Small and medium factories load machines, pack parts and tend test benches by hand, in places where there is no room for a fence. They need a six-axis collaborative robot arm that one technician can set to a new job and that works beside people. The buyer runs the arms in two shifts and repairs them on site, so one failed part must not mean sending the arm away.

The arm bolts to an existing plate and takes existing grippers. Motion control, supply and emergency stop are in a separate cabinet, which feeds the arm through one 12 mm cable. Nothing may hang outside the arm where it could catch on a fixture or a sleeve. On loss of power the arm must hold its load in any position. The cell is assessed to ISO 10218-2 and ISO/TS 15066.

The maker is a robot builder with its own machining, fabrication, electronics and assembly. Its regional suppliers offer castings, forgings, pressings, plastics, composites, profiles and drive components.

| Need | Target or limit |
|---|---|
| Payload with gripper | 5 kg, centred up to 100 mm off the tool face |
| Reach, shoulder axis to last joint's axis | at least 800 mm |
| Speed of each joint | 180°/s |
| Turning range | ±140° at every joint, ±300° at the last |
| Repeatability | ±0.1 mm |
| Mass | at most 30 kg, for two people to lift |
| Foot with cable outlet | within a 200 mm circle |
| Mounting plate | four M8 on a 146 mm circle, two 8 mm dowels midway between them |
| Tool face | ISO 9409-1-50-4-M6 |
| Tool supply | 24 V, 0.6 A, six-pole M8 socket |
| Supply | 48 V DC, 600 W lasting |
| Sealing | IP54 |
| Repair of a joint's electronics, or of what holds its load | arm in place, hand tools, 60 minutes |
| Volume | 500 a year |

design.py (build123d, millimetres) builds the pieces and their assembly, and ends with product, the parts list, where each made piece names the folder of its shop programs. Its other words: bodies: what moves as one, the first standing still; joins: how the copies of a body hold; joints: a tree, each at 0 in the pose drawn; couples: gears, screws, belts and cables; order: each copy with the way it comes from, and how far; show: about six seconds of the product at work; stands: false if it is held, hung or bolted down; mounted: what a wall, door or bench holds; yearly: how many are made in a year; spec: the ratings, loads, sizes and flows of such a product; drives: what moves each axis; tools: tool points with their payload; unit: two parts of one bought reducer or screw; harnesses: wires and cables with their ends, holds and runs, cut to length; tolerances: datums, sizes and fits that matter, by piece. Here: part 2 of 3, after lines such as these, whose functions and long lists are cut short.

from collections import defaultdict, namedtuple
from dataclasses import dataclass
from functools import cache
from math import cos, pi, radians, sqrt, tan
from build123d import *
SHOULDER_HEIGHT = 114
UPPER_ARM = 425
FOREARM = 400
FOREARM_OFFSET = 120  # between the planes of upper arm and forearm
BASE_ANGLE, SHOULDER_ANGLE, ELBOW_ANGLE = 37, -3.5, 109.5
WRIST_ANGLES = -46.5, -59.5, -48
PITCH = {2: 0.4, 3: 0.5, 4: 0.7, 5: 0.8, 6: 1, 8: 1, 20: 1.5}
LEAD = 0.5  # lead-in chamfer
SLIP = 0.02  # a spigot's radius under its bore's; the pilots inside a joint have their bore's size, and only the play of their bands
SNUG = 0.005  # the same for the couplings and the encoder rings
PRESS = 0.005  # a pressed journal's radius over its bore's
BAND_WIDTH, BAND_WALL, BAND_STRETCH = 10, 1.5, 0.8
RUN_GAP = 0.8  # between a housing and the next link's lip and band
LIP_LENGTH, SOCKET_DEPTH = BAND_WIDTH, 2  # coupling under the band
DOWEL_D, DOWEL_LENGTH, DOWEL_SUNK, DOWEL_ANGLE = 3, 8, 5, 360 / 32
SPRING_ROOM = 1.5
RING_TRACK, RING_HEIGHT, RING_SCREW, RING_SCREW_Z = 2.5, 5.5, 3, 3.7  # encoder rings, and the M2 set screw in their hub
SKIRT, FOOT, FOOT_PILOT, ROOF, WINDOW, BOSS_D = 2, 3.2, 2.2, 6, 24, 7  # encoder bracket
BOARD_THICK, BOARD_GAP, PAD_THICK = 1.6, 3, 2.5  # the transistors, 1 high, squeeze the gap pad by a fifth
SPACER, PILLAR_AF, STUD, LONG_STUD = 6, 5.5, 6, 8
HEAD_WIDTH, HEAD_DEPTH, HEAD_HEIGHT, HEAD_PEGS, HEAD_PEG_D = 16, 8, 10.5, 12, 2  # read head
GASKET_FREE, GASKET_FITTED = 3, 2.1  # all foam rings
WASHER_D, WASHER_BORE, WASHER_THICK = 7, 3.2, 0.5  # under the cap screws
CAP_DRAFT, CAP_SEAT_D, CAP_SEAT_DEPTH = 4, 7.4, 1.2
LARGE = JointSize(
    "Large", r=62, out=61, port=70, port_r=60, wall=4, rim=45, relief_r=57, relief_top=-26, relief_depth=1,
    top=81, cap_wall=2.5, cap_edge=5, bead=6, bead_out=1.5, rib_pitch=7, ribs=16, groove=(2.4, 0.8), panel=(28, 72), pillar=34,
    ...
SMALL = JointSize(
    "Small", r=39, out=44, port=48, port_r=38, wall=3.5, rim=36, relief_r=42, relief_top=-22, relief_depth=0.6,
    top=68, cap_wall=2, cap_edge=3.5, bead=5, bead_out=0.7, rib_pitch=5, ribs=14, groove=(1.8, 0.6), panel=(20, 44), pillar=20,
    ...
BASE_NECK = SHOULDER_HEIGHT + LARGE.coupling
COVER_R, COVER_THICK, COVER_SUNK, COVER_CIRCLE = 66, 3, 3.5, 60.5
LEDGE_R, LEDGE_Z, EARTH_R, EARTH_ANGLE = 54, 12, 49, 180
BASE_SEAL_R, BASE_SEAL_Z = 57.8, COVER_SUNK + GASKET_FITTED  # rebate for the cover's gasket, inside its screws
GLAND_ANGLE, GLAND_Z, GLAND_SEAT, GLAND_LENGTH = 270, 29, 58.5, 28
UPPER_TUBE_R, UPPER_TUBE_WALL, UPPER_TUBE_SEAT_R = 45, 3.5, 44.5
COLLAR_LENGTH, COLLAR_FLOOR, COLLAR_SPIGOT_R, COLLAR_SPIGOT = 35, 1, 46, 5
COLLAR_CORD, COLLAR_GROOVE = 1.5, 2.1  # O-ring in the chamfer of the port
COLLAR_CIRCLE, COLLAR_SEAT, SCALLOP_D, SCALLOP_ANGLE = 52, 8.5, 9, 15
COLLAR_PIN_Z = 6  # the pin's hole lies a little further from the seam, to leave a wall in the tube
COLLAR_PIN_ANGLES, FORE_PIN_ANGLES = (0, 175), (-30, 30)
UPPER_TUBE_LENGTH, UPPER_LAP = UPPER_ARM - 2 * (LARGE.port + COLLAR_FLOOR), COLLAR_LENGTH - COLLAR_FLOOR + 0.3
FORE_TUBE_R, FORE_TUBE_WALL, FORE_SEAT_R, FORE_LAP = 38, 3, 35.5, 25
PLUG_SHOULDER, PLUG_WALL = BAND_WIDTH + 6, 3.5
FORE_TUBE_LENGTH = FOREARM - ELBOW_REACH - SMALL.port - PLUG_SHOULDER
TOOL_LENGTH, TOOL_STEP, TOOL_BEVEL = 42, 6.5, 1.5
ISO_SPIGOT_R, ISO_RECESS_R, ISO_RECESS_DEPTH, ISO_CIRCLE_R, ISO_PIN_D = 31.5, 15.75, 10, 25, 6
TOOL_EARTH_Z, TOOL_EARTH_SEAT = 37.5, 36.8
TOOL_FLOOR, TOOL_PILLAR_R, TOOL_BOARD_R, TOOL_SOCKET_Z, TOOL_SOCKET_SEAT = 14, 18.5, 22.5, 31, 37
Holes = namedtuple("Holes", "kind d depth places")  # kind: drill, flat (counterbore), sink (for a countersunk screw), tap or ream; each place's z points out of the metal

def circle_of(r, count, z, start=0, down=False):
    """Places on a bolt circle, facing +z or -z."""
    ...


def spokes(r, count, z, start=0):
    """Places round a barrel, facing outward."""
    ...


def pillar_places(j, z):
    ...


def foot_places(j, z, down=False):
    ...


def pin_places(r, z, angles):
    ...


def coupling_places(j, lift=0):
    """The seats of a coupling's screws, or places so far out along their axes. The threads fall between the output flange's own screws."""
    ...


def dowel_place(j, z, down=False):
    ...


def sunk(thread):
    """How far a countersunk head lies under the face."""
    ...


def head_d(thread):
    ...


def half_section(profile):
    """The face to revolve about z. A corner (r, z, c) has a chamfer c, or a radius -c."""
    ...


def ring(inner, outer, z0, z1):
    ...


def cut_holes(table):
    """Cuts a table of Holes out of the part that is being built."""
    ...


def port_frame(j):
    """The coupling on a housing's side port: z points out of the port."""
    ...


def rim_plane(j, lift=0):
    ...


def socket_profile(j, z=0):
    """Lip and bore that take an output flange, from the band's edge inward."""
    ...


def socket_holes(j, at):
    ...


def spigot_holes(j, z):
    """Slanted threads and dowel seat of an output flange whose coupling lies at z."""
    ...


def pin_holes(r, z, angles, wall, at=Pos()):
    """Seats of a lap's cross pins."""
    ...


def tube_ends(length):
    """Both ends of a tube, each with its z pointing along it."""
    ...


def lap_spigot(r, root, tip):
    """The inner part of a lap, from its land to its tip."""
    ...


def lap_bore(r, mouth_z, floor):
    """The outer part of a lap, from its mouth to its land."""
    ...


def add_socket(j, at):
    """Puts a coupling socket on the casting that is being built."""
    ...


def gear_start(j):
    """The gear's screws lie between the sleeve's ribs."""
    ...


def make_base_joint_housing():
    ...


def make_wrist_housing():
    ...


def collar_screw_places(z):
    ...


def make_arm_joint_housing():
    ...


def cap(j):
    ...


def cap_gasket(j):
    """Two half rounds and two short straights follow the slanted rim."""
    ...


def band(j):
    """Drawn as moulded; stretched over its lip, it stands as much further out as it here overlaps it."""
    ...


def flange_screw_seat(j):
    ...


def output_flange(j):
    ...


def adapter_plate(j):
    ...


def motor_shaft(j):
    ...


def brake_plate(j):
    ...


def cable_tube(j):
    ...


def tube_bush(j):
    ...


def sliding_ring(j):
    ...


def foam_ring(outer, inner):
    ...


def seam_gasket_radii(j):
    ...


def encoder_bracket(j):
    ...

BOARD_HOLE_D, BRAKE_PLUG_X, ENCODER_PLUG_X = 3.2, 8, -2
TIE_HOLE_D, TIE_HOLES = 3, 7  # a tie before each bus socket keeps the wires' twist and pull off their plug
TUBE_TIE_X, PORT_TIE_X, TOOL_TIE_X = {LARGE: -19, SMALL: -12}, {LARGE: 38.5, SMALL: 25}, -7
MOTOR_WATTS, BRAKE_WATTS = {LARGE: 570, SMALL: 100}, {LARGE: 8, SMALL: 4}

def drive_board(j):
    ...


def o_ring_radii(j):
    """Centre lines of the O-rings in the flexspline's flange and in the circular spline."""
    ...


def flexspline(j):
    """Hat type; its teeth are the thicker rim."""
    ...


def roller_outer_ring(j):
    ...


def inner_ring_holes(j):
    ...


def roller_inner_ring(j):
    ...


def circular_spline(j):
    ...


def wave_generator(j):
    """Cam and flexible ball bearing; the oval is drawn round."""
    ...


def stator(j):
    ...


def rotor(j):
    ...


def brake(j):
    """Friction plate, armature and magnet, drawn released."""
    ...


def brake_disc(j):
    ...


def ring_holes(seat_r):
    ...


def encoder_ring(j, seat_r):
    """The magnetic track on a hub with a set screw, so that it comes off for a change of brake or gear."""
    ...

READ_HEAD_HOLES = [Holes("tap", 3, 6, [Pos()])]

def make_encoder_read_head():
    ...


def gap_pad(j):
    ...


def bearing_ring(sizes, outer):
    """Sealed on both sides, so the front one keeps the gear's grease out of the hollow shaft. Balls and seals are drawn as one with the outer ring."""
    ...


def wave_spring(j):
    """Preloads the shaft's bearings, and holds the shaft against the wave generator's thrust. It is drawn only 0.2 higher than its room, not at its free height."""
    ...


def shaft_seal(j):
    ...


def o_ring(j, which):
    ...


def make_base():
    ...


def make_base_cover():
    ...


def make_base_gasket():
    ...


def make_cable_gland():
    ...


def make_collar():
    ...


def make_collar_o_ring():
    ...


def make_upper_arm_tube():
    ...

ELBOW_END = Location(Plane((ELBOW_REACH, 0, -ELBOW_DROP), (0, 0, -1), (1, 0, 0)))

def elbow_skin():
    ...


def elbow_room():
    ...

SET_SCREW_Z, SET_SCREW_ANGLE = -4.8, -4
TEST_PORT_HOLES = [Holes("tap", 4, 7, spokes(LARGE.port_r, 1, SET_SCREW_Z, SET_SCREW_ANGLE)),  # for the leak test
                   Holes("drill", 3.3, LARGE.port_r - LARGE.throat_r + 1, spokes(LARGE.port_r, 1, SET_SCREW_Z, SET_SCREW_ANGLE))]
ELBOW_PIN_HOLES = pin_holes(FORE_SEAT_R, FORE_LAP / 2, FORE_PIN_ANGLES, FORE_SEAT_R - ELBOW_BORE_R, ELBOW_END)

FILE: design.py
def make_elbow_fitting():
    with BuildPart() as part:
        add(elbow_skin())
        revolve(ELBOW_END * half_section([(0, 0), *lap_spigot(FORE_SEAT_R, 0, FORE_LAP), (0, FORE_LAP)]), Axis.Z.located(ELBOW_END))
        add(elbow_room(), mode=Mode.SUBTRACT)
        add_socket(LARGE, Pos())
        cut_holes(socket_holes(LARGE, Pos()) + TEST_PORT_HOLES + ELBOW_PIN_HOLES)
    return part.part


def forearm_tube_profile():
    bore_r, length = FORE_TUBE_R - FORE_TUBE_WALL, FORE_TUBE_LENGTH
    return [(FORE_TUBE_R, 0, LEAD), (FORE_TUBE_R, length, LEAD), *lap_bore(FORE_SEAT_R, length, length - FORE_LAP), (bore_r, length - FORE_LAP - 1),
            (bore_r, FORE_LAP + 1), *lap_bore(FORE_SEAT_R, 0, FORE_LAP)[::-1]]


FORE_TUBE_HOLES = [holes for end in tube_ends(FORE_TUBE_LENGTH) for holes in pin_holes(FORE_TUBE_R, FORE_LAP / 2, FORE_PIN_ANGLES, FORE_TUBE_WALL, end)]


def make_forearm_tube():
    with BuildPart() as part:
        revolve(half_section(forearm_tube_profile()), Axis.Z)
        cut_holes(FORE_TUBE_HOLES)
    return part.part


def forearm_plug_profile():
    """The forearm's wrist end, which couples like an output flange."""
    r, neck, bore_r, tip = SMALL.spigot_r - SNUG, BAND_WIDTH + RUN_GAP, 20, PLUG_SHOULDER + FORE_LAP
    return [(bore_r, -SOCKET_DEPTH, 1), (r, -SOCKET_DEPTH, LEAD), (r, neck), (FORE_TUBE_R, neck, LEAD), (FORE_TUBE_R, PLUG_SHOULDER, 0.3), *lap_spigot(FORE_SEAT_R, PLUG_SHOULDER, tip),
            (FORE_SEAT_R - PLUG_WALL, tip, LEAD), (FORE_SEAT_R - PLUG_WALL, PLUG_SHOULDER, -2), (bore_r, PLUG_SHOULDER, 1)]


PLUG_HOLES = [*spigot_holes(SMALL, 0), *pin_holes(FORE_SEAT_R, PLUG_SHOULDER + FORE_LAP / 2, FORE_PIN_ANGLES, PLUG_WALL)]


def make_forearm_plug():
    with BuildPart() as part:
        revolve(half_section(forearm_plug_profile()), Axis.Z)
        cut_holes(PLUG_HOLES)
    return part.part


# ================================================================ tool flange
TOOL_PROFILE = [(0, ISO_RECESS_DEPTH), (ISO_RECESS_R, ISO_RECESS_DEPTH), (ISO_RECESS_R, 0, LEAD), (ISO_SPIGOT_R, 0, LEAD), (ISO_SPIGOT_R, TOOL_STEP),
                (SMALL.port_r, TOOL_STEP, TOOL_BEVEL), (SMALL.port_r, TOOL_LENGTH, 0.3), *socket_profile(SMALL, TOOL_LENGTH),
                (SMALL.throat_r, TOOL_LENGTH - SOCKET_DEPTH), (SMALL.throat_r, TOOL_FLOOR), (0, TOOL_FLOOR)]
TOOL_HOLES = [*socket_holes(SMALL, Pos(0, 0, TOOL_LENGTH)),
              Holes("tap", 6, 9, circle_of(ISO_CIRCLE_R, 4, 0, 45, down=True)),
              Holes("ream", ISO_PIN_D, 7, circle_of(ISO_CIRCLE_R, 1, 0, down=True)),
              Holes("tap", 3, STUD + 1, circle_of(TOOL_PILLAR_R, 2, TOOL_FLOOR, 90))]
TOOL_EARTH_HOLES = [Holes("flat", 6, SMALL.port_r - TOOL_EARTH_SEAT, spokes(SMALL.port_r, 1, TOOL_EARTH_Z, 180)), Holes("tap", 3, 6, spokes(TOOL_EARTH_SEAT, 1, TOOL_EARTH_Z, 180))]
TOOL_SOCKET_HOLES = [Holes("flat", 12, SMALL.port_r - TOOL_SOCKET_SEAT, spokes(SMALL.port_r, 1, TOOL_SOCKET_Z)),
                     Holes("tap", 8, 16, spokes(TOOL_SOCKET_SEAT, 1, TOOL_SOCKET_Z))]


def make_tool_flange():
    with BuildPart() as part:
        revolve(half_section(TOOL_PROFILE), Axis.Z)
        cut_holes(TOOL_HOLES + TOOL_EARTH_HOLES + TOOL_SOCKET_HOLES)
    return part.part


def make_tool_board():
    with BuildPart() as part:
        with BuildSketch():
            Circle(TOOL_BOARD_R)
            with PolarLocations(TOOL_PILLAR_R, 2, start_angle=90):
                Circle(BOARD_HOLE_D / 2, mode=Mode.SUBTRACT)
            with Locations((TOOL_TIE_X, 0)), GridLocations(1, TIE_HOLES, 1, 2):
                Circle(TIE_HOLE_D / 2, mode=Mode.SUBTRACT)
        extrude(amount=BOARD_THICK)
    return part.part


def make_tool_socket():
    with BuildPart() as part:
        revolve(half_section([(0, -6), (4, -6), (4, 0), (5.5, 0), (5.5, 2.5), (4, 2.5), (4, 9), (3, 9), (3, 3), (0, 3)]), Axis.Z)
        with Locations((0, 0, 5)), PolarLocations(1.7, 6):
            Cylinder(0.3, 4)
    return part.part


# ================================================================ standard parts
# Screws and pillars that clamp metal are set with medium thread lock; the caps' screws, in PC-ABS, have a nylon patch
def cap_screw(d, length):
    with BuildPart() as part:
        revolve(half_section([(0, -length), (d / 2, -length, 0.12 * d), (d / 2, 0), (head_d(d) / 2, 0), (head_d(d) / 2, d, 0.1 * d), (0, d)]), Axis.Z)
        with BuildSketch(Plane.XY.offset(d)):
            RegularPolygon({3: 2.5, 4: 3, 5: 4}[d] / 2, 6, major_radius=False)
        extrude(amount=-0.55 * d, mode=Mode.SUBTRACT)
    return part.part


def button_screw(d, length):
    with BuildPart() as part:
        with BuildSketch(Plane.XZ):
            with BuildLine():
                shank = Polyline((0.4 * d, 0.55 * d), (0, 0.55 * d), (0, -length), (d / 2, -length), (d / 2, 0), (0.95 * d, 0), (0.95 * d, 0.08 * d))
                RadiusArc(shank @ 0, shank @ 1, d)
            make_face()
        revolve(axis=Axis.Z)
        with BuildSketch(Plane.XY.offset(0.55 * d)):
            RegularPolygon(0.32 * d, 6, major_radius=False)
        extrude(amount=-0.35 * d, mode=Mode.SUBTRACT)
    return part.part


def countersunk_screw(d, length):
    with BuildPart() as part:
        revolve(half_section([(0, -length), (d / 2, -length, 0.1 * d), (d / 2, -0.62 * d), (1.12 * d, 0), (0, 0)]), Axis.Z)
        with BuildSketch():
            RegularPolygon((d + 1) / 4, 6, major_radius=False)
        extrude(amount=-0.4 * d, mode=Mode.SUBTRACT)
    return part.part


def set_screw(d, length):
    with BuildPart() as part:
        revolve(half_section([(0, -length), (d / 2, -length, 0.12 * d), (d / 2, 0), (0, 0)]), Axis.Z)
        with BuildSketch():
            RegularPolygon({2: 0.9, 4: 2}[d] / 2, 6, major_radius=False)
        extrude(amount=-0.4 * length, mode=Mode.SUBTRACT)
    return part.part


def make_sealing_washer():
    with BuildPart() as part:
        revolve(ring(WASHER_BORE / 2, WASHER_D / 2, 0, WASHER_THICK), Axis.Z)
    return part.part


def make_dowel():
    with BuildPart() as part:
        revolve(half_section([(0, 0), (DOWEL_D / 2, 0, 0.3), (DOWEL_D / 2, DOWEL_LENGTH, 0.3), (0, DOWEL_LENGTH)]), Axis.Z)
    return part.part


def pillar_holes(length):
    return [Holes("flat", 3, min(length - 0.8, 7), [Pos(0, 0, length)])]


def pillar(length, stud=STUD):
    with BuildPart() as part:
        with BuildSketch():
            RegularPolygon(PILLAR_AF / 2, 6, major_radius=False)
        extrude(amount=length)
        revolve(ring(0, 1.5, -stud, 0), Axis.Z)
        cut_holes(pillar_holes(length))
    return part.part


# ================================================================ the pieces of each size
def make_large_cap(): return cap(LARGE)
def make_small_cap(): return cap(SMALL)
def make_large_cap_gasket(): return cap_gasket(LARGE)
def make_small_cap_gasket(): return cap_gasket(SMALL)
def make_large_band(): return band(LARGE)
def make_small_band(): return band(SMALL)
def make_large_output_flange(): return output_flange(LARGE)
def make_small_output_flange(): return output_flange(SMALL)
def make_large_adapter_plate(): return adapter_plate(LARGE)
def make_small_adapter_plate(): return adapter_plate(SMALL)
def make_large_motor_shaft(): return motor_shaft(LARGE)
def make_small_motor_shaft(): return motor_shaft(SMALL)
def make_large_brake_plate(): return brake_plate(LARGE)
def make_small_brake_plate(): return brake_plate(SMALL)
def make_large_cable_tube(): return cable_tube(LARGE)
def make_small_cable_tube(): return cable_tube(SMALL)
def make_large_tube_bush(): return tube_bush(LARGE)
def make_small_tube_bush(): return tube_bush(SMALL)
def make_large_sliding_ring(): return sliding_ring(LARGE)
def make_small_sliding_ring(): return sliding_ring(SMALL)
def make_large_seam_gasket(): return foam_ring(*seam_gasket_radii(LARGE))
def make_small_seam_gasket(): return foam_ring(*seam_gasket_radii(SMALL))
def make_large_encoder_bracket(): return encoder_bracket(LARGE)
def make_small_encoder_bracket(): return encoder_bracket(SMALL)
def make_large_drive_board(): return drive_board(LARGE)
def make_small_drive_board(): return drive_board(SMALL)
def make_large_flexspline(): return flexspline(LARGE)
def make_small_flexspline(): return flexspline(SMALL)
def make_large_roller_outer_ring(): return roller_outer_ring(LARGE)
def make_small_roller_outer_ring(): return roller_outer_ring(SMALL)
def make_large_roller_inner_ring(): return roller_inner_ring(LARGE)
def make_small_roller_inner_ring(): return roller_inner_ring(SMALL)
def make_large_circular_spline(): return circular_spline(LARGE)
def make_small_circular_spline(): return circular_spline(SMALL)
def make_large_wave_generator(): return wave_generator(LARGE)
def make_small_wave_generator(): return wave_generator(SMALL)
def make_large_stator(): return stator(LARGE)
def make_small_stator(): return stator(SMALL)
def make_large_rotor(): return rotor(LARGE)
def make_small_rotor(): return rotor(SMALL)
def make_large_brake(): return brake(LARGE)
def make_small_brake(): return brake(SMALL)
def make_large_brake_disc(): return brake_disc(LARGE)
def make_small_brake_disc(): return brake_disc(SMALL)
def make_large_wave_spring(): return wave_spring(LARGE)
def make_small_wave_spring(): return wave_spring(SMALL)
def make_large_shaft_seal(): return shaft_seal(LARGE)
def make_small_shaft_seal(): return shaft_seal(SMALL)
def make_large_motor_encoder_ring(): return encoder_ring(LARGE, LARGE.nose_r)
def make_small_motor_encoder_ring(): return encoder_ring(SMALL, SMALL.nose_r)
def make_large_output_encoder_ring(): return encoder_ring(LARGE, LARGE.tube_seat_r)
def make_small_output_encoder_ring(): return encoder_ring(SMALL, SMALL.tube_seat_r)
def make_large_bearing_inner_ring(): return bearing_ring(LARGE.bearing, outer=False)
def make_small_bearing_inner_ring(): return bearing_ring(SMALL.bearing, outer=False)
def make_large_bearing_outer_ring(): return bearing_ring(LARGE.bearing, outer=True)
def make_small_bearing_outer_ring(): return bearing_ring(SMALL.bearing, outer=True)
def make_large_tube_bearing_inner_ring(): return bearing_ring(LARGE.tube_bearing, outer=False)
def make_small_tube_bearing_inner_ring(): return bearing_ring(SMALL.tube_bearing, outer=False)
def make_large_tube_bearing_outer_ring(): return bearing_ring(LARGE.tube_bearing, outer=True)
def make_small_tube_bearing_outer_ring(): return bearing_ring(SMALL.tube_bearing, outer=True)
def make_large_gap_pad(): return gap_pad(LARGE)
def make_small_gap_pad(): return gap_pad(SMALL)
def make_large_gear_o_ring(): return o_ring(LARGE, 0)
def make_small_gear_o_ring(): return o_ring(SMALL, 0)
def make_large_flange_o_ring(): return o_ring(LARGE, 1)
def make_small_flange_o_ring(): return o_ring(SMALL, 1)
def make_large_gear_screw(): return cap_screw(LARGE.screw, LARGE.screw_lengths[0])
def make_small_gear_screw(): return cap_screw(SMALL.screw, SMALL.screw_lengths[0])
def make_large_flange_screw(): return cap_screw(LARGE.screw, LARGE.screw_lengths[1])
def make_small_flange_screw(): return cap_screw(SMALL.screw, SMALL.screw_lengths[1])
def make_large_coupling_screw(): return cap_screw(LARGE.screw, LARGE.screw_lengths[2])
def make_small_coupling_screw(): return cap_screw(SMALL.screw, SMALL.screw_lengths[2])
def make_large_brake_screw(): return cap_screw(3, LARGE.screw_lengths[3])
def make_small_brake_screw(): return cap_screw(3, SMALL.screw_lengths[3])
def make_board_pillar(): return pillar(SPACER)
def make_large_cap_pillar(): return pillar(LARGE.cap_pillar, LONG_STUD)
def make_small_cap_pillar(): return pillar(SMALL.cap_pillar, LONG_STUD)
def make_bracket_screw(): return cap_screw(3, 8)
def make_ring_set_screw(): return set_screw(2, RING_SCREW)
def make_test_port_screw(): return set_screw(4, 5)
def make_cap_screw(): return button_screw(3, 8)
def make_button_screw(): return button_screw(3, 5)
def make_collar_screw(): return cap_screw(5, 16)
def make_cover_screw(): return countersunk_screw(3, 8)
def make_earth_screw(): return button_screw(4, 8)


# ================================================================ where the copies stand
PLACES, BODIES, JOINS = defaultdict(list), defaultdict(list), []


def place(piece, body, *where):
    """Notes copies of a piece on a body, and gives their names."""
    names = [f"{piece}-{len(PLACES[piece]) + k + 1}" for k in range(len(where))]
    PLACES[piece] += where
    BODIES[body] += names
    return names


def point(at, *xyz):
    return [round(v, 4) for v in (at * Pos(*xyz)).position]


def way(at, *xyz):
    return [round(v, 7) for v in (at * Pos(*xyz)).position - at.position]


def put(names, at, side=1, travel=60):
    """An assembly step: the copies come along the z of a place, from that side."""
    return {"put": names, "from": way(at, 0, 0, side), "travel": travel}


def beside_tube(screws, at):
    """A collar's screws come in from the side, and then along the tube."""
    return [{"put": [screw], "path": [way(at, 0, 0, 50), way(at * seat, 150, 0, 0)]} for screw, seat in zip(screws, collar_screw_places(0))]


def join(first, second, kind):
    JOINS.append([first[0], second[0], kind])


class ServoJoint:
    """One complete joint: its housing stands at `at` on the body `fixed`, its output side at `out` on the body `driven`."""

    def __init__(self, name, j, housing_piece, at, out, fixed, driven):
        self.name, self.j, self.at, self.out, self.fixed, self.driven = name, j, at, out, fixed, driven
        self.spinning = name + " rotor"

        def sized(frame, body):
            return lambda piece, *where: place(f"{j.name} {piece}", body, *[frame * p for p in where or [Pos()]])

        back = at * Rot(0, 0, 180)  # flats and set screws look over the low side of the rim
        still, slow, fast = sized(at, fixed), sized(out, driven), sized(back, self.spinning)
        common = lambda piece, *where: place(piece, fixed, *[at * p for p in where])
        up = lambda z: Pos(0, 0, z)

        self.housing = common(housing_piece, Pos())
        self.stator, self.rotor, shaft = still("stator"), fast("rotor"), fast("motor shaft")
        adapter, seal = still("adapter plate"), still("shaft seal", up(j.floor + j.plate - j.seal[2]))
        rear_inner, rear_outer = fast("bearing inner ring", up(j.rear_bearing)), still("bearing outer ring", up(j.rear_bearing))
        front_inner, front_outer = fast("bearing inner ring", up(j.front_bearing)), slow("bearing outer ring", up(j.front_bearing))
        spring = still("wave spring", up(j.rear_bearing + j.bearing[2] - 0.1))
        plate, plate_screws = still("brake plate"), common("Bracket screw", *pillar_places(j, j.plate_seat))
        self.flexspline, self.generator, self.spline = still("flexspline"), fast("wave generator"), slow("circular spline")
        gear = self.flexspline + self.generator + still("roller outer ring") + slow("roller inner ring") + self.spline
        gear_ring, flange_ring = still("gear O-ring", up(j.adapter - 0.4 * j.cord)), slow("flange O-ring", up(0.4 * j.cord - j.out))
        gear_screws = still("gear screw", *circle_of(j.gear_circle, j.gear_count, j.race + 1, gear_start(j), down=True))
        self.flange, self.tube, slide = slow("output flange"), slow("cable tube"), slow("sliding ring")
        flange_screws = slow("flange screw", *circle_of(j.spline_circle, j.count, flange_screw_seat(j), 180 / j.count, down=True))
        dowel = place("Dowel", driven, out * dowel_place(j, j.flange_face + DOWEL_SUNK, down=True)[0])
        self.brake, disc = still("brake"), fast("brake disc")
        brake_screws = still("brake screw", *circle_of(j.brake_circle, 3, j.brake_top, 90))
        hub_down = up(j.motor_ring + RING_HEIGHT) * Rot(180, 0, 0)
        motor_ring, output_ring = fast("motor encoder ring", hub_down), sized(back, driven)("output encoder ring", up(j.output_ring))
        on_flat = back * hub_down * spokes(j.brake_flat + RING_SCREW, 1, RING_SCREW_Z)[0]
        on_tube = back * spokes(j.tube_seat_r + RING_SCREW, 1, j.output_ring + RING_SCREW_Z)[0]
        motor_ring_screw, output_ring_screw = place("Ring set screw", self.spinning, on_flat), place("Ring set screw", driven, on_tube)
        bracket, bracket_screws = still("encoder bracket"), common("Bracket screw", *foot_places(j, j.plate_top + FOOT))
        tube_inner, tube_outer = slow("tube bearing inner ring", up(j.roof)), still("tube bearing outer ring", up(j.roof))
        self.head, head_screw = common("Encoder read head", Pos(0, j.head_y, j.roof)), common("Bracket screw", Pos(0, j.head_y, j.head_seat))
        pad, self.bush = still("gap pad", Pos(0, j.bridge, j.roof_top)), still("tube bush")
        self.board, cap_pillars = still("drive board", up(j.board)), still("cap pillar", *pillar_places(j, j.board + BOARD_THICK))
        gasket, lid = still("cap gasket", rim_plane(j).location), still("cap")
        washers = common("Sealing washer", *pillar_places(j, j.top - CAP_SEAT_DEPTH))
        cap_screws = common("Cap screw", *pillar_places(j, j.top - CAP_SEAT_DEPTH + WASHER_THICK))

        for pair in ((self.stator, self.housing), (self.rotor, shaft), (gasket, self.housing), (pad, bracket)):
            join(*pair, "glue")
        for pair in ((seal, adapter), (rear_inner, shaft), (front_inner, shaft), (self.generator, shaft), (dowel, self.flange), (self.tube, self.flange), (tube_outer, bracket)):
            join(*pair, "press")
        join(self.bush, self.board, "snap")

        self.bench = [
            {"put": self.housing}, put(self.stator, at, -1, 100), put([f"@{name} adapter"], at, -1), put([f"@{name} shaft"], at, 1, 150),
            put(spring, at), put(plate, at), put(plate_screws, at), put(gear_ring, at, -1), put(gear, at, -1), put(gear_screws, at, -1, 70),
            put(front_inner + front_outer, at, -1), put(flange_ring, at, -1), put([f"@{name} output"], at, -1, 150), put(flange_screws, at, -1),
            put(slide, at, -1), put(self.brake + disc, at), put(brake_screws, at),
            put(motor_ring, at), put(motor_ring_screw, on_flat, 1, j.r), put(output_ring, at), put(output_ring_screw, on_tube, 1, j.r),
            put([f"@{name} bracket"], at), put(bracket_screws, at), put(self.board, at), put(cap_pillars, at), put(self.bush, at)]
        self.steps = [
            {"group": name + " adapter", "steps": [{"put": adapter}, put(seal, at)]},
            {"group": name + " shaft", "steps": [{"put": shaft}, put(self.rotor, at, 1, 80), put(rear_inner + rear_outer, at)]},
            {"group": name + " output", "steps": [{"put": self.flange}, put(self.tube, at), put(dowel, at, -1)]},
            {"group": name + " bracket", "steps": [{"put": bracket}, put(tube_inner + tube_outer, at, -1), put(self.head, at, -1), put(head_screw, at), put(pad, at)]},
            {"group": name, "steps": self.bench}]
        self.closing = [put(gasket, at), put(lid, at, 1, 70), put(washers, at), put(cap_screws, at)]
        self.coupling = out * up(j.coupling)


class Coupling:
    """The slanted screws of a socket, the band that is stretched over them and, where a joint turns on the lip, its seam gasket.
    Sixteen M4 at 4.5 kN press the faces together with 12.5 kN, and eight M3 at 2.5 kN with 3.5 kN: they stay shut to 290 and 46 N m of bending."""

    def __init__(self, j, at, body, socket, turns=True):
        if turns:
            foam = place(f"{j.name} seam gasket", body, at * Pos(0, 0, LIP_LENGTH))
            join(foam, socket, "glue")
            self.sealing = put(foam, at)
        seats = [at * p for p in coupling_places(j)]
        screws = place(f"{j.name} coupling screw", body, *seats)
        rubber = place(f"{j.name} band", body, at)
        join(rubber, socket, "press")  # it holds by its own stretch
        self.steps = [put([screw], seat, 1, 20) for screw, seat in zip(screws, seats)]
        self.closing = [{"put": rubber, "in_place": "opened"}]  # a closed ring: parked on the housing before the links are coupled, and slid home now


def cross_pins(body, seats):
    """Dowels across a lap, and the steps that press them in while the epoxy is wet."""
    pins = place("Dowel", body, *seats)
    return pins, [put([pin], seat, 1, 25) for pin, seat in zip(pins, seats)]


def next_wrist(out):
    """The wrist housing whose side port takes this output."""
    return out * Pos(0, 0, SMALL.coupling) * port_frame(SMALL).inverse()


BASE_AT = Rot(0, 0, -BASE_ANGLE)
AT1, OUT1 = Pos(0, 0, SHOULDER_HEIGHT) * Rot(0, 0, -90), BASE_AT * Pos(0, 0, SHOULDER_HEIGHT)
OUT2 = AT1 * port_frame(LARGE) * Pos(0, 0, -LARGE.coupling)
AT2 = OUT2 * Rot(0, 0, -SHOULDER_ANGLE)
AT3 = AT2 * Pos(UPPER_ARM, 0, 0) * Rot(0, 0, 180)
OUT3 = AT3 * Rot(0, 0, 180 - ELBOW_ANGLE)
AT4 = OUT3 * Pos(FOREARM, 0, -FOREARM_OFFSET) * Rot(0, 180, 0)
OUT4 = AT4 * Rot(0, 0, WRIST_ANGLES[0])
AT5 = next_wrist(OUT4)
OUT5 = AT5 * Rot(0, 0, WRIST_ANGLES[1])
AT6 = next_wrist(OUT5)
OUT6 = AT6 * Rot(0, 0, WRIST_ANGLES[2])
TOOL_AT = OUT6 * Pos(0, 0, SMALL.coupling - TOOL_LENGTH)
LOWER_AT, UPPER_AT, PLUG_AT = AT2 * port_frame(LARGE), AT3 * port_frame(LARGE), AT4 * port_frame(SMALL)
ELBOW_AT = OUT3 * Pos(0, 0, LARGE.coupling)
GLAND_AT = BASE_AT * spokes(GLAND_SEAT, 1, GLAND_Z, GLAND_ANGLE)[0]
EARTH_AT = BASE_AT * circle_of(EARTH_R, 1, LEDGE_Z, EARTH_ANGLE, down=True)[0]
TEST_PORT_AT = ELBOW_AT * spokes(LARGE.port_r - 0.5, 1, SET_SCREW_Z, SET_SCREW_ANGLE)[0]
SOCKET_AT, TOOL_EARTH_AT = TOOL_AT * spokes(TOOL_SOCKET_SEAT, 1, TOOL_SOCKET_Z)[0], TOOL_AT * spokes(TOOL_EARTH_SEAT, 1, TOOL_EARTH_Z, 180)[0]

base = place("Base", "base", BASE_AT)
cover = place("Base cover", "base", BASE_AT * Pos(0, 0, COVER_SUNK) * Rot(180, 0, 0))
base_gasket = place("Base gasket", "base", BASE_AT * Pos(0, 0, BASE_SEAL_Z - GASKET_FREE))
join(base_gasket, base, "glue")  # self-adhesive, like the other foam rings
cover_screws = place("Cover screw", "base", *[BASE_AT * p for p in circle_of(COVER_CIRCLE, 4, COVER_SUNK - COVER_THICK + sunk(3), 45, down=True)])
gland, earth_screw = place("Cable gland", "base", GLAND_AT), place("Earth screw", "base", EARTH_AT)  # drawn home, though the earth lug lies under its head

J1 = ServoJoint("base", LARGE, "Base joint housing", AT1, OUT1, "shoulder link", "base")
J2 = ServoJoint("shoulder", LARGE, "Arm joint housing", AT2, OUT2, "upper arm", "shoulder link")
J3 = ServoJoint("elbow", LARGE, "Arm joint housing", AT3, OUT3, "upper arm", "forearm")
J4 = ServoJoint("wrist 1", SMALL, "Wrist housing", AT4, OUT4, "forearm", "inner wrist link")
J5 = ServoJoint("wrist 2", SMALL, "Wrist housing", AT5, OUT5, "inner wrist link", "outer wrist link")
J6 = ServoJoint("wrist 3", SMALL, "Wrist housing", AT6, OUT6, "outer wrist link", "tool")
JOINTS = [J1, J2, J3, J4, J5, J6]

lower_collar, upper_collar = (place("Collar", "upper arm", at) for at in (LOWER_AT, UPPER_AT))
lower_dowel, upper_dowel = (place("Dowel", "upper arm", at * Pos(0, COLLAR_CIRCLE, -DOWEL_SUNK)) for at in (LOWER_AT, UPPER_AT))
lower_screws, upper_screws = (place("Collar screw", "upper arm", *[at * p for p in collar_screw_places(COLLAR_SEAT)]) for at in (LOWER_AT, UPPER_AT))
lower_ring, upper_ring = (place("Collar O-ring", "upper arm", at * Pos(0, 0, 0.1 - COLLAR_CORD / 2)) for at in (LOWER_AT, UPPER_AT))
upper_tube = place("Upper arm tube", "upper arm", LOWER_AT * Pos(0, 0, COLLAR_FLOOR))
upper_pins, upper_pinning = cross_pins("upper arm", [at * p for at in (LOWER_AT, UPPER_AT) for p in pin_places(UPPER_TUBE_R - UPPER_TUBE_WALL, COLLAR_PIN_Z, COLLAR_PIN_ANGLES)])

elbow, test_port = place("Elbow fitting", "forearm", ELBOW_AT), place("Test port screw", "forearm", TEST_PORT_AT)
fore_tube, plug = place("Forearm tube", "forearm", ELBOW_AT * ELBOW_END), place("Forearm plug", "forearm", PLUG_AT)
plug_dowel = place("Dowel", "forearm", PLUG_AT * dowel_place(SMALL, DOWEL_SUNK - SOCKET_DEPTH, down=True)[0])
fore_pins, fore_pinning = cross_pins("forearm", [ELBOW_AT * ELBOW_END * p * Pos(0, 0, -DOWEL_LENGTH) for holes in FORE_TUBE_HOLES for p in holes.places])

tool_flange = place("Tool flange", "tool", TOOL_AT)
tool_pillars = place("Board pillar", "tool", *[TOOL_AT * p for p in circle_of(TOOL_PILLAR_R, 2, TOOL_FLOOR, 90)])
tool_board = place("Tool board", "tool", TOOL_AT * Pos(0, 0, TOOL_FLOOR + SPACER))
tool_screws = place("Button screw", "tool", *[TOOL_AT * p for p in circle_of(TOOL_PILLAR_R, 2, TOOL_FLOOR + SPACER + BOARD_THICK, 90)])
tool_socket, tool_earth = place("Tool socket", "tool", SOCKET_AT), place("Button screw", "tool", TOOL_EARTH_AT)

C1, C2, C3 = Coupling(LARGE, J1.coupling, "base", base), Coupling(LARGE, J2.coupling, J2.driven, J1.housing), Coupling(LARGE, J3.coupling, "forearm", elbow)
C4, C5 = Coupling(SMALL, J4.coupling, J4.driven, J5.housing), Coupling(SMALL, J5.coupling, J5.driven, J6.housing)
C6, PLUG_COUPLING = Coupling(SMALL, J6.coupling, "tool", tool_flange), Coupling(SMALL, PLUG_AT, "forearm", J4.housing, turns=False)
for servo, on_its_port in ((J1, C2), (J5, C4), (J6, C5)):
    servo.bench.append(on_its_port.sealing)

for lapped in ((upper_tube, lower_collar), (upper_tube, upper_collar), (fore_tube, elbow), (fore_tube, plug)):
    join(*lapped, "glue")  # structural epoxy on bare, blasted and primed metal, against a shoulder
for pins, tube in ((upper_pins, upper_tube), (fore_pins, fore_tube)):
    for cross_pin in pins:
        join([cross_pin], tube, "press")
join(test_port, elbow, "glue")  # thread sealant
for pinned in ((lower_dowel, J2.housing), (upper_dowel, J3.housing), (plug_dowel, plug)):
    join(*pinned, "press")


def copies(piece, shape):
    return [at * shape for at in PLACES[piece]]


if __name__ == "__main__":
    assembly = Compound(children=[
        *copies("Base", make_base()),  # Base
        *copies("Base cover", make_base_cover()),  # Base cover
        *copies("Base gasket", make_base_gasket()),  # Base gasket
        *copies("Base joint housing", make_base_joint_housing()),  # Base joint housing
        *copies("Arm joint housing", make_arm_joint_housing()),  # Arm joint housing
        *copies("Wrist housing", make_wrist_housing()),  # Wrist housing
        *copies("Collar", make_collar()),  # Collar
        *copies("Upper arm tube", make_upper_arm_tube()),  # Upper arm tube
        *copies("Elbow fitting", make_elbow_fitting()),  # Elbow fitting
        *copies("Forearm tube", make_forearm_tube()),  # Forearm tube
        *copies("Forearm plug", make_forearm_plug()),  # Forearm plug
        *copies("Tool flange", make_tool_flange()),  # Tool flange
        *copies("Tool board", make_tool_board()),  # Tool board
        *copies("Large cap", make_large_cap()),  # Large cap
        *copies("Small cap", make_small_cap()),  # Small cap
        *copies("Large cap gasket", make_large_cap_gasket()),  # Large cap gasket
        *copies("Small cap gasket", make_small_cap_gasket()),  # Small cap gasket
        *copies("Large band", make_large_band()),  # Large band
        *copies("Small band", make_small_band()),  # Small band
        *copies("Large output flange", make_large_output_flange()),  # Large output flange
        *copies("Small output flange", make_small_output_flange()),  # Small output flange
        *copies("Large adapter plate", make_large_adapter_plate()),  # Large adapter plate
        *copies("Small adapter plate", make_small_adapter_plate()),  # Small adapter plate
        *copies("Large motor shaft", make_large_motor_shaft()),  # Large motor shaft
        *copies("Small motor shaft", make_small_motor_shaft()),  # Small motor shaft
        *copies("Large brake plate", make_large_brake_plate()),  # Large brake plate
        *copies("Small brake plate", make_small_brake_plate()),  # Small brake plate
        *copies("Large cable tube", make_large_cable_tube()),  # Large cable tube
        *copies("Small cable tube", make_small_cable_tube()),  # Small cable tube
        *copies("Large tube bush", make_large_tube_bush()),  # Large tube bush
        *copies("Small tube bush", make_small_tube_bush()),  # Small tube bush
        *copies("Large sliding ring", make_large_sliding_ring()),  # Large sliding ring
        *copies("Small sliding ring", make_small_sliding_ring()),  # Small sliding ring
        *copies("Large seam gasket", make_large_seam_gasket()),  # Large seam gasket
        *copies("Small seam gasket", make_small_seam_gasket()),  # Small seam gasket
        *copies("Large encoder bracket", make_large_encoder_bracket()),  # Large encoder bracket
        *copies("Small encoder bracket", make_small_encoder_bracket()),  # Small encoder bracket
        *copies("Large drive board", make_large_drive_board()),  # Large drive board
        *copies("Small drive board", make_small_drive_board()),  # Small drive board
        *copies("Large flexspline", make_large_flexspline()),  # Large flexspline
        *copies("Small flexspline", make_small_flexspline()),  # Small flexspline
        *copies("Large roller outer ring", make_large_roller_outer_ring()),  # Large roller outer ring
        *copies("Small roller outer ring", make_small_roller_outer_ring()),  # Small roller outer ring
        *copies("Large roller inner ring", make_large_roller_inner_ring()),  # Large roller inner ring
        *copies("Small roller inner ring", make_small_roller_inner_ring()),  # Small roller inner ring
        *copies("Large circular spline", make_large_circular_spline()),  # Large circular spline
        *copies("Small circular spline", make_small_circular_spline()),  # Small circular spline
        *copies("Large wave generator", make_large_wave_generator()),  # Large wave generator
        *copies("Small wave generator", make_small_wave_generator()),  # Small wave generator
        *copies("Large stator", make_large_stator()),  # Large stator
        *copies("Small stator", make_small_stator()),  # Small stator
        *copies("Large rotor", make_large_rotor()),  # Large rotor
        *copies("Small rotor", make_small_rotor()),  # Small rotor
        *copies("Large brake", make_large_brake()),  # Large brake
        *copies("Small brake", make_small_brake()),  # Small brake
        *copies("Large brake disc", make_large_brake_disc()),  # Large brake disc
        *copies("Small brake disc", make_small_brake_disc()),  # Small brake disc
        *copies("Large wave spring", make_large_wave_spring()),  # Large wave spring
        *copies("Small wave spring", make_small_wave_spring()),  # Small wave spring
        *copies("Large shaft seal", make_large_shaft_seal()),  # Large shaft seal
        *copies("Small shaft seal", make_small_shaft_seal()),  # Small shaft seal
        *copies("Large motor encoder ring", make_large_motor_encoder_ring()),  # Large motor encoder ring
        *copies("Small motor encoder ring", make_small_motor_encoder_ring()),  # Small motor encoder ring

        *copies("Large output encoder ring", make_large_output_encoder_ring()),  # Large output encoder ring
        *copies("Small output encoder ring", make_small_output_encoder_ring()),  # Small output encoder ring
        *copies("Large bearing inner ring", make_large_bearing_inner_ring()),  # Large bearing inner ring
        *copies("Small bearing inner ring", make_small_bearing_inner_ring()),  # Small bearing inner ring
        *copies("Large bearing outer ring", make_large_bearing_outer_ring()),  # Large bearing outer ring
        *copies("Small bearing outer ring", make_small_bearing_outer_ring()),  # Small bearing outer ring
        *copies("Large tube bearing inner ring", make_large_tube_bearing_inner_ring()),  # Large tube bearing inner ring
        *copies("Small tube bearing inner ring", make_small_tube_bearing_inner_ring()),  # Small tube bearing inner ring
        *copies("Large tube bearing outer ring", make_large_tube_bearing_outer_ring()),  # Large tube bearing outer ring
        *copies("Small tube bearing outer ring", make_small_tube_bearing_outer_ring()),  # Small tube bearing outer ring
        *copies("Large gap pad", make_large_gap_pad()),  # Large gap pad
        *copies("Small gap pad", make_small_gap_pad()),  # Small gap pad
        *copies("Large gear O-ring", make_large_gear_o_ring()),  # Large gear O-ring
        *copies("Small gear O-ring", make_small_gear_o_ring()),  # Small gear O-ring
        *copies("Large flange O-ring", make_large_flange_o_ring()),  # Large flange O-ring
        *copies("Small flange O-ring", make_small_flange_o_ring()),  # Small flange O-ring
        *copies("Large gear screw", make_large_gear_screw()),  # Large gear screw
        *copies("Small gear screw", make_small_gear_screw()),  # Small gear screw
        *copies("Large flange screw", make_large_flange_screw()),  # Large flange screw
        *copies("Small flange screw", make_small_flange_screw()),  # Small flange screw
        *copies("Large coupling screw", make_large_coupling_screw()),  # Large coupling screw
        *copies("Small coupling screw", make_small_coupling_screw()),  # Small coupling screw
        *copies("Large brake screw", make_large_brake_screw()),  # Large brake screw
        *copies("Small brake screw", make_small_brake_screw()),  # Small brake screw
        *copies("Bracket screw", make_bracket_screw()),  # Bracket screw
        *copies("Ring set screw", make_ring_set_screw()),  # Ring set screw
        *copies("Board pillar", make_board_pillar()),  # Board pillar
        *copies("Large cap pillar", make_large_cap_pillar()),  # Large cap pillar
        *copies("Small cap pillar", make_small_cap_pillar()),  # Small cap pillar
        *copies("Cap screw", make_cap_screw()),  # Cap screw
        *copies("Sealing washer", make_sealing_washer()),  # Sealing washer
        *copies("Button screw", make_button_screw()),  # Button screw
        *copies("Collar O-ring", make_collar_o_ring()),  # Collar O-ring
        *copies("Collar screw", make_collar_screw()),  # Collar screw
        *copies("Earth screw", make_earth_screw()),  # Earth screw
        *copies("Encoder read head", make_encoder_read_head()),  # Encoder read head
        *copies("Cable gland", make_cable_gland()),  # Cable gland
        *copies("Tool socket", make_tool_socket()),  # Tool socket
        *copies("Cover screw", make_cover_screw()),  # Cover screw
        *copies("Test port screw", make_test_port_screw()),  # Test port screw
        *copies("Dowel", make_dowel()),  # Dowel
    ])


# ================================================================ product
WHITE, BLUE, GREY = "#eceeee paint", "#0f6fc2 plastic", "#98a2aa rubber"
BAR, CASTING, SHEET = "aluminium 6061-T6", "aluminium A356", "aluminium 5052-H32"


def made(name, material, finish):
    return {name: {"folder": name.lower().replace(" ", "_"), "material": material, "finish": finish}}


def tapped(table):
    return [{"male": False, "d": d, "pitch": PITCH[d], "from": point(at, 0, 0, 0), "to": point(at, 0, 0, -depth)} for _, d, depth, places in table for at in places]


def stud(d, length):
    return [{"male": True, "d": d, "pitch": PITCH[d], "from": [0, 0, 0], "to": [0, 0, -length]}]


def bought_pillar(length, stud_length=STUD):
    return {"bought": f"hexagon pillar M3 x {length:g}, male-female", "material": "steel", "finish": "zinc steel", "threads": stud(3, stud_length) + tapped(pillar_holes(length))}


def joint_pieces(j, gear, motor, brake_name, bearing, tube_bearing, grams):
    unit = lambda name, finish, weight: {"bought": name, "material": "steel", "finish": finish, "grams": weight}
    screw = lambda d, k: {"bought": f"ISO4762 M{d}x{j.screw_lengths[k]}"}
    rubber_ring = lambda k: {"bought": f"ORING {2 * o_ring_radii(j)[k] - j.cord:g}x{j.cord:g}", "material": "rubber NBR"}
    magnet = lambda bore: unit(f"absolute magnetic encoder ring {2 * j.ring_r} x {2 * bore:g} with hub", "blackened steel", grams["ring"]) | {"threads": tapped(ring_holes(bore))}
    inner_r, outer_r, strip, free, newtons = j.spring
    washer = f"bearing preload wave washer {2 * outer_r:g} x {2 * inner_r:g} x {strip}, 4 waves, {free} free, {newtons} N at {SPRING_ROOM}"
    bought = {
        "flexspline": unit(gear, "steel", grams["flexspline"]), "wave generator": unit(gear, "steel", grams["generator"]),
        "circular spline": unit(gear, "blackened steel", grams["spline"]), "roller outer ring": unit(gear, "steel", grams["outer"]),
        "roller inner ring": unit(gear, "steel", grams["inner"]) | {"threads": tapped(inner_ring_holes(j))},
        "stator": unit(motor, "copper", grams["stator"]), "rotor": unit(motor, "steel", grams["rotor"]),
        "brake": unit(brake_name, "zinc steel", grams["brake"]), "brake disc": unit(brake_name, "dark grey paint", grams["disc"]),
        "motor encoder ring": magnet(j.nose_r), "output encoder ring": magnet(j.tube_seat_r),
        "bearing inner ring": {"bought": bearing}, "bearing outer ring": {"bought": bearing},
        "tube bearing inner ring": {"bought": tube_bearing}, "tube bearing outer ring": {"bought": tube_bearing},
        "gap pad": {"bought": f"thermal pad {j.pad[0]} x {j.pad[1]} x {PAD_THICK}, self-adhesive", "material": "silicone", "finish": "#b9a7c9 rubber"},
        "wave spring": {"bought": washer, "material": "spring steel", "finish": "steel", "flexible": True},
        "shaft seal": {"bought": f"radial shaft seal {2 * j.seal[0]} x {2 * j.seal[1]} x {j.seal[2]}", "material": "rubber NBR", "finish": "black rubber"},
        "gear O-ring": rubber_ring(0), "flange O-ring": rubber_ring(1),
        "gear screw": screw(j.screw, 0), "flange screw": screw(j.screw, 1), "coupling screw": screw(j.screw, 2), "brake screw": screw(3, 3),
        "cap pillar": bought_pillar(j.cap_pillar, LONG_STUD)}
    pieces = {f"{j.name} {name}": entry for name, entry in bought.items()}
    for name, material, finish in (
            ("cap", "PC-ABS", BLUE), ("cap gasket", "foam", "#17456f rubber"), ("seam gasket", "foam", "black rubber"), ("band", "rubber NBR", GREY),
            ("output flange", "aluminium 7075-T6", "aluminium"), ("adapter plate", BAR, "aluminium"), ("brake plate", BAR, "aluminium"),
            ("motor shaft", "alloy steel 42CrMo4", "steel"), ("cable tube", BAR, "aluminium"), ("tube bush", "acetal (POM)", "white plastic"),
            ("sliding ring", "acetal (POM)", "white plastic"), ("encoder bracket", BAR, "aluminium"), ("drive board", "FR4", "green plastic")):
        pieces |= made(f"{j.name} {name}", material, finish)
    return pieces


PIECES = {
    **made("Base", BAR, WHITE), **made("Base cover", SHEET, "aluminium"), **made("Base gasket", "foam", "black rubber"),
    **made("Base joint housing", CASTING, WHITE), **made("Arm joint housing", CASTING, WHITE), **made("Wrist housing", CASTING, WHITE),
    **made("Collar", BAR, WHITE), **made("Upper arm tube", BAR, WHITE), **made("Elbow fitting", CASTING, WHITE),
    **made("Forearm tube", BAR, WHITE), **made("Forearm plug", BAR, WHITE), **made("Tool flange", BAR, "aluminium"), **made("Tool board", "FR4", "green plastic"),
    **joint_pieces(LARGE, "strain wave reducer SHG-25-100, size 25, with crossed roller bearing", "frameless servo motor 85 x 26, 48 V 570 W, 1.8 N m",
                   "spring-applied brake 2.4 N m, 48 V 8 W", "BEARING 6805", "BEARING 6803",
                   dict(flexspline=105, generator=150, spline=205, outer=490, inner=400, stator=605, rotor=310, brake=270, disc=12, ring=14)),
    **joint_pieces(SMALL, "strain wave reducer SHG-14-100, size 14, with crossed roller bearing", "frameless servo motor 50 x 13, 48 V 100 W, 0.35 N m",
                   "spring-applied brake 0.3 N m, 48 V 4 W", "BEARING 6802", "BEARING 6800",
                   dict(flexspline=38, generator=28, spline=52, outer=150, inner=115, stator=120, rotor=42, brake=60, disc=2, ring=7)),
    "Encoder read head": {"bought": "encoder read head with two sensors, 19 bit, 3.3 V, SPI", "material": "plastic", "finish": "black plastic", "grams": 3, "threads": tapped(READ_HEAD_HOLES)},
    "Cable gland": {"bought": "cable gland M20 x 1.5 for 8 to 13 mm, IP68", "material": "brass", "finish": "nickel", "grams": 40, "threads": stud(20, 9)},
    "Tool socket": {"bought": "M8 panel connector, 6 poles, 30 V 1.5 A, with leads", "material": "brass", "finish": "nickel", "grams": 6, "threads": stud(8, 6)},
    "Board pillar": bought_pillar(SPACER), "Collar O-ring": {"bought": f"ORING {2 * COLLAR_SPIGOT_R}x{COLLAR_CORD}", "material": "rubber NBR"},
    "Sealing washer": {"bought": "polyamide sealing washer 3.2 x 7 x 0.5", "material": "PA6", "finish": "white plastic"},
    "Cap screw": {"bought": "ISO7380 M3x8", "finish": "stainless steel"}, "Button screw": {"bought": "ISO7380 M3x5", "finish": "stainless steel"},
    "Collar screw": {"bought": "ISO4762 M5x16", "finish": "zinc steel"}, "Earth screw": {"bought": "ISO7380 M4x8"},
    "Bracket screw": {"bought": "ISO4762 M3x8"}, "Ring set screw": {"bought": f"ISO4026 M2x{RING_SCREW}"},
    "Cover screw": {"bought": "ISO10642 M3x8"}, "Test port screw": {"bought": "ISO4026 M4x5", "finish": "stainless steel"}, "Dowel": {"bought": "ISO2338 3x8"}}


def fits(*features, datum=None):
    """Pilots and bearing seats, each as a point on its skin and its band; plane faces, each as a point and how far it may stray from the datum face."""
    listed = [{"at": at, "size" if isinstance(band, str) else "place": band} for at, band in features]
    return {"general": "ISO 2768-mK", "features": listed} | ({"datums": [datum]} if datum else {})


def socket_fits(j, at):
    """The bore, and the two faces that set the running gap."""
    return [(point(at * Rot(0, 0, 180 / j.count), 0, r, z), band) for r, z, band in ((j.spigot_r, 0, "H7"), (j.dowel_r, -SOCKET_DEPTH, 0.05), (j.lip_r - 2, LIP_LENGTH, 0.05))]


def lap_fits(lap, band, at=Pos()):
    """Both diameters of a lap."""
    return [(point(at, 0, a[0], (a[1] + b[1]) / 2), band) for a, b in (lap[:2], lap[2:])]


def housing_fits(j, *port):
    return fits(([0, j.stator_r, j.stack_start], "H6"), ([0, j.neck_r, j.sleeve - 1.5], "H6"), ([-j.r + 0.5, 0, j.end], 0.1), ([-j.room_r - 0.7, 0, j.rebate], 0.05),
                ([-j.neck_r - 2, 0, j.sleeve], 0.1), *port, datum=[-j.stator_r - 2, 0, j.floor])


def joint_fits(j):
    shaft_seats = (j.bearing[0] + PRESS, j.front_bearing + 2), (j.seat_r + PRESS, j.race - 2), (j.bearing[0] + PRESS, j.rear_bearing + 2)
    return {f"{j.name} {name}": entry for name, entry in {
        "output flange": fits(([j.spigot_r - SNUG, 0, j.coupling], "h6"), ([j.spline_r, 0, 1 - j.out], "JS6"), ([j.bearing[1], 0, j.front_bearing + 2], "JS6"),
                              ([j.tube_seat_r, 0, j.tube_foot - 2], "H6"), ([j.bearing[1] + 2, 0, -j.out], 0.05), ([j.bearing[1] - 1, 0, j.front_bearing], 0.05),
                              datum=[j.tube_r + 5, 0, j.flange_face]),
        "adapter plate": fits(([j.pilot_r, 0, j.adapter - 0.5], "h6"), ([j.stator_r, 0, j.floor + 1], "h6"), ([j.seal[1], 0, j.floor], "H8"),
                              ([j.pilot_r + 1, 0, j.adapter], 0.05), datum=[j.stator_r + 2, 0, j.floor]),
        "brake plate": fits(([-j.neck_r, 0, j.sleeve - 1], "h6"), ([j.bearing[1], 0, j.rear_bearing + 2], "H6"), ([j.skirt_r, 0, j.plate_top - 1], "H6"),
                            ([j.bearing[1] - 1.5, 0, j.spring_seat], 0.05), datum=[-j.neck_r - 2, 0, j.sleeve]),
        "motor shaft": fits(*[([-r, 0, z], "js5") for r, z in shaft_seats], ([-j.nose_r, 0, j.motor_ring + 2], "h6"),
                            ([-j.bearing[0] - 0.4, 0, j.rear_bearing], 0.1), datum=[-j.bearing[0] - 0.4, 0, j.front_bearing + j.bearing[2]]),
        "cable tube": fits(([j.tube_seat_r + j.tube_press, 0, j.tube_foot - 2], "js6"), ([j.tube_seat_r, 0, j.roof + 2], "h6")),
        "encoder bracket": fits(([j.skirt_r, 0, j.plate_top - 1], "h6"), ([j.tube_bearing[1] - PRESS, 0, j.roof + 2], "JS6"))}.items()}


TOLERANCES = {
    **joint_fits(LARGE), **joint_fits(SMALL),
    "Base joint housing": housing_fits(LARGE, *socket_fits(LARGE, port_frame(LARGE))), "Wrist housing": housing_fits(SMALL, *socket_fits(SMALL, port_frame(SMALL))),
    "Arm joint housing": housing_fits(LARGE, ([LARGE.port - 4, COLLAR_SPIGOT_R, 0], "H7")),
    "Base": fits(*socket_fits(LARGE, Pos(0, 0, BASE_NECK))),
    "Collar": fits(([COLLAR_SPIGOT_R - SLIP, 0, -3], "h7"), *lap_fits(lap_bore(UPPER_TUBE_SEAT_R, COLLAR_LENGTH, COLLAR_FLOOR), "H8")),
    "Upper arm tube": fits(*[fit for end in tube_ends(UPPER_TUBE_LENGTH) for fit in lap_fits(lap_spigot(UPPER_TUBE_SEAT_R, UPPER_LAP, 0), "h8", end)]),
    "Elbow fitting": fits(*socket_fits(LARGE, Pos()), *lap_fits(lap_spigot(FORE_SEAT_R, 0, FORE_LAP), "h8", ELBOW_END)),
    "Forearm tube": fits(*[fit for end in tube_ends(FORE_TUBE_LENGTH) for fit in lap_fits(lap_bore(FORE_SEAT_R, 0, FORE_LAP), "H8", end)]),
    "Forearm plug": fits(([SMALL.spigot_r - SNUG, 0, 0], "h6"), *lap_fits(lap_spigot(FORE_SEAT_R, 0, FORE_LAP), "h8", Pos(0, 0, PLUG_SHOULDER))),
    "Tool flange": fits(*socket_fits(SMALL, Pos(0, 0, TOOL_LENGTH)), ([ISO_RECESS_R, 0, 3], "H7"), ([ISO_SPIGOT_R, 0, 2], "h8")),
    # The cross pins' holes are reamed through once more, with the link in its bonding fixture.
    "together": [["Upper arm tube", "Collar"], ["Forearm tube", "Elbow fitting"], ["Forearm tube", "Forearm plug"]]}

# For each axis: its sense along the joint's z, whether the housing is the side that moves, the angle as drawn, and the travel each way from upright.
AXES = [(J1, 1, True, BASE_ANGLE, 180), (J2, -1, True, SHOULDER_ANGLE, 175), (J3, -1, False, ELBOW_ANGLE, 160),
        (J4, 1, False, WRIST_ANGLES[0], 180), (J5, 1, False, WRIST_ANGLES[1], 180), (J6, 1, False, WRIST_ANGLES[2], 360)]
RATIO = 101  # 200 teeth on the fixed flexspline, 202 on the turning circular spline
# Lasting and peak. Large: (1.8 N m less 0.15 for seal and bearings) x 101 x 0.8, within the gear's limits of 140 for mean and 204 for peak torque;
# its life is rated at 87, and work asks about 60 as a mean. Small: the torque at which the gear's life is rated, which carries 5 kg centred 40 off the tool face;
# 100 off the face asks 12.3, within the gear's limit of 14 for mean torque and the motor's 24. The brakes hold 242 and 30 at the joint, against 121 and 12.3.
TORQUES = {LARGE: (130, 190), SMALL: (10, 28)}

# Wiring. The control cabinet feeds two 48 V rails, RS-485 and earth through the one cable at the base; all are chained from board to board through the hollow shafts.
# +48V feeds only the motors' six-MOSFET bridges: 5 A mean, 12.5 A lasting, 20 A for the second of a lift at full speed. It runs in two wires, each fused where it starts:
# 7 A for AWG18 in the cabinet and at the large boards' side port sockets, 3 A at the elbow for the AWG24 to the wrist.
# +48V_CTL (1.3 A, fused 2 A in the cabinet) feeds the brakes, each drive board's 12 V for the gate drivers and 3.3 V for controller and encoders, and the tool's 24 V, 0.6 A.
# The cabinet's two-channel stop relays cut both rails. No motor can feed +48V_CTL, so the gates go dead and the brakes close by spring, whatever the firmware does;
# the braking resistor stays on the arm's side of the relays. A key at the cabinet feeds +48V_CTL alone, to release one brake at a time and free a trapped person.
# Earth reaches each housing and the tool flange by plated mounting holes of its board.
# The bus is of loose, fine-stranded wires, which bear the twist of the joints; the RS-485 pair is twisted on itself. Motors, brakes and read heads come with their leads.
BUS = [("+48V", "red"), ("+48V", "red"), ("GND", "black"), ("GND", "black"), ("PE", "green-yellow"), ("+48V_CTL", "orange"), ("RS485_A", "white"), ("RS485_B", "blue")]
BusPlug = namedtuple("BusPlug", "ref pins fuses")  # the pin of each line of the bus, and the fuses behind the first two
LARGE_INLET, WRIST_OUTLET = BusPlug("J1", (4, 9, 3, 8, 1, 6, 2, 7), ()), BusPlug("J1", (5, 10, 3, 8, 1, 6, 2, 7), ("F3", "F4"))
SMALL_OUTLET, TOOL_INLET = BusPlug("J1", (1, 2, 3, 4, 8, 7, 5, 6), ()), BusPlug("J1", (None, None, 3, None, 5, 4, 1, 2), ())
PORT_PLUG = {LARGE: BusPlug("J2", (4, 8, 3, 7, 1, 5, 2, 6), ("F1", "F2")), SMALL: BusPlug("J2", SMALL_OUTLET.pins, ())}
CONTROL_AMPS, MICRO_FIT_AMPS = 1.3, 7  # the contact's rating with AWG18, four of them loaded
TIE_HEIGHT, TUBE_TIE_TO_PLUG, PORT_TIE_TO_PLUG = {LARGE: 4.2, SMALL: 2.8}, {LARGE: 7.7, SMALL: 5.2}, {LARGE: 5.7, SMALL: 5}
OUTLET_TIE_TO_PLUG = 9  # at the elbow, for the finer wires to the wrist
PHASES = ("PHASE_U", "red"), ("PHASE_V", "yellow"), ("PHASE_W", "black")
ENCODER_LINES = ("+3V3", "red"), ("GND", "black"), ("CS", "yellow"), ("SCK", "green"), ("MISO", "white"), ("MOSI", "blue")
TOOL_LINES = ("+24V", "brown"), ("GND", "blue"), ("OUT1", "black"), ("OUT2", "white"), ("IN1", "grey"), ("IN2", "pink")
LEAD_LENGTHS = {LARGE: dict(motor=60, brake=60, encoders=55), SMALL: dict(motor=70, brake=55, encoders=45)}
FLOOR_ROUTE = (-92, -173), (-71, -225), (-40, -273), (7, -313), (54, -339), (80, -347)


def plug_nets(plug):
    """The board's net at each line of the bus."""
    return [f"{net}_{plug.fuses[k]}" if k < len(plug.fuses) else net for k, (net, _) in enumerate(BUS)]


def leads(unit, at, xyz, out, pitch):
    return {"on": unit[0], "by": "lead", "at": point(at, *xyz), "out": way(at, *out), "row": way(at, -1, 0, 0), "pitch": pitch}


def socket(s, ref):
    return {"board": s.board[0], "ref": ref}


def bus_socket(s, plug):
    return socket(s, plug.ref) | ({"amps": MICRO_FIT_AMPS} if s.j is LARGE else {})


def board_tie(s, places):
    return {"tie": s.board[0], "at": point(s.at, places[s.j], 0, s.j.board + BOARD_THICK + TIE_HEIGHT[s.j]), "along": way(s.at, -1, 0, 0)}


def past_flat(s, x, side):
    """Where leads rise past the bracket and the board."""
    return point(s.at, x, side * (s.j.deck_flat + 3.5), s.j.roof + ROOF / 2)


def motor_harness(s):
    j = s.j
    size, pitch, amps = ("AWG16", 3, 11.3) if j is LARGE else ("AWG24", 1.4, 2)
    return {"name": f"{s.name} motor", "after": s.stator[0],
            "ends": {"motor": leads(s.stator, s.at, (0, (j.brake_r + 0.5 + j.neck_r) / 2, j.stack_end + j.coil), (0, 0, 1), pitch), "board": socket(s, "J3") | {"after": s.board[0]}},
            "runs": [{"via": ["motor", LEAD_LENGTHS[j]["motor"], past_flat(s, 0, 1), "board"], "cover": "twisted"}],
            "wires": [[net, f"motor.{k}", f"board.{k}", f"{size} silicone {colour}", amps] for k, (net, colour) in enumerate(PHASES, 1)]}


def brake_harness(s):
    j = s.j
    return {"name": f"{s.name} brake", "after": s.brake[0],
            "ends": {"brake": leads(s.brake, s.at * Rot(0, 0, 12), (0, -j.brake_r, j.brake_top - 4), (0, -1, 0), 1.2), "board": socket(s, "J4") | {"after": s.board[0]}},
            "runs": [{"via": ["brake", LEAD_LENGTHS[j]["brake"], past_flat(s, BRAKE_PLUG_X, -1), "board"], "cover": "twisted"}],
            "wires": [[net, f"brake.{k}", f"board.{k}", "AWG28 silicone grey", BRAKE_WATTS[j] / 48] for k, net in enumerate(("+48V_CTL", "BRAKE"), 1)]}


def encoder_harness(s):
    j = s.j
    return {"name": f"{s.name} encoders", "after": s.board[0],
            "ends": {"head": leads(s.head, s.at, (0, j.head_y - HEAD_DEPTH / 2, j.roof - HEAD_HEIGHT + 3), (0, -1, 0), 0.8), "board": socket(s, "J5")},
            "runs": [{"via": ["head", LEAD_LENGTHS[j]["encoders"], past_flat(s, ENCODER_PLUG_X, -1), "board"], "cover": "twisted"}],
            "wires": [[net, f"head.{k}", f"board.{k}", f"AWG30 PTFE {colour}", 0.05] for k, (net, colour) in enumerate(ENCODER_LINES, 1)]}


def through_shaft(s):
    """From the output side through the cable tube."""
    return [point(s.at, 0, 0, z) for z in (s.j.tube_start - 2, 0, s.j.board)]


def bus_lines(size, amps):
    """Size and current of each line of the bus, with `amps` in each wire of the motors' rail."""
    return [(size, amps)] * 2 + [(size, amps + CONTROL_AMPS / 2)] * 2 + [(size, 0), ("AWG26", CONTROL_AMPS), ("AWG26", 0.05), ("AWG26", 0.05)]


def bus_wires(a, b, size, amps):
    """Between the plugs of the ends "a" and "b"."""
    lines = zip(BUS, bus_lines(size, amps), a.pins, b.pins, plug_nets(a), plug_nets(b))
    return [[net_a if net_a == net_b else f"{net_a}>{net_b}", f"a.{pin_a}", f"b.{pin_b}", f"{gauge} PTFE flex {colour}", load]
            for (_, colour), (gauge, load), pin_a, pin_b, net_a, net_b in lines if pin_a]
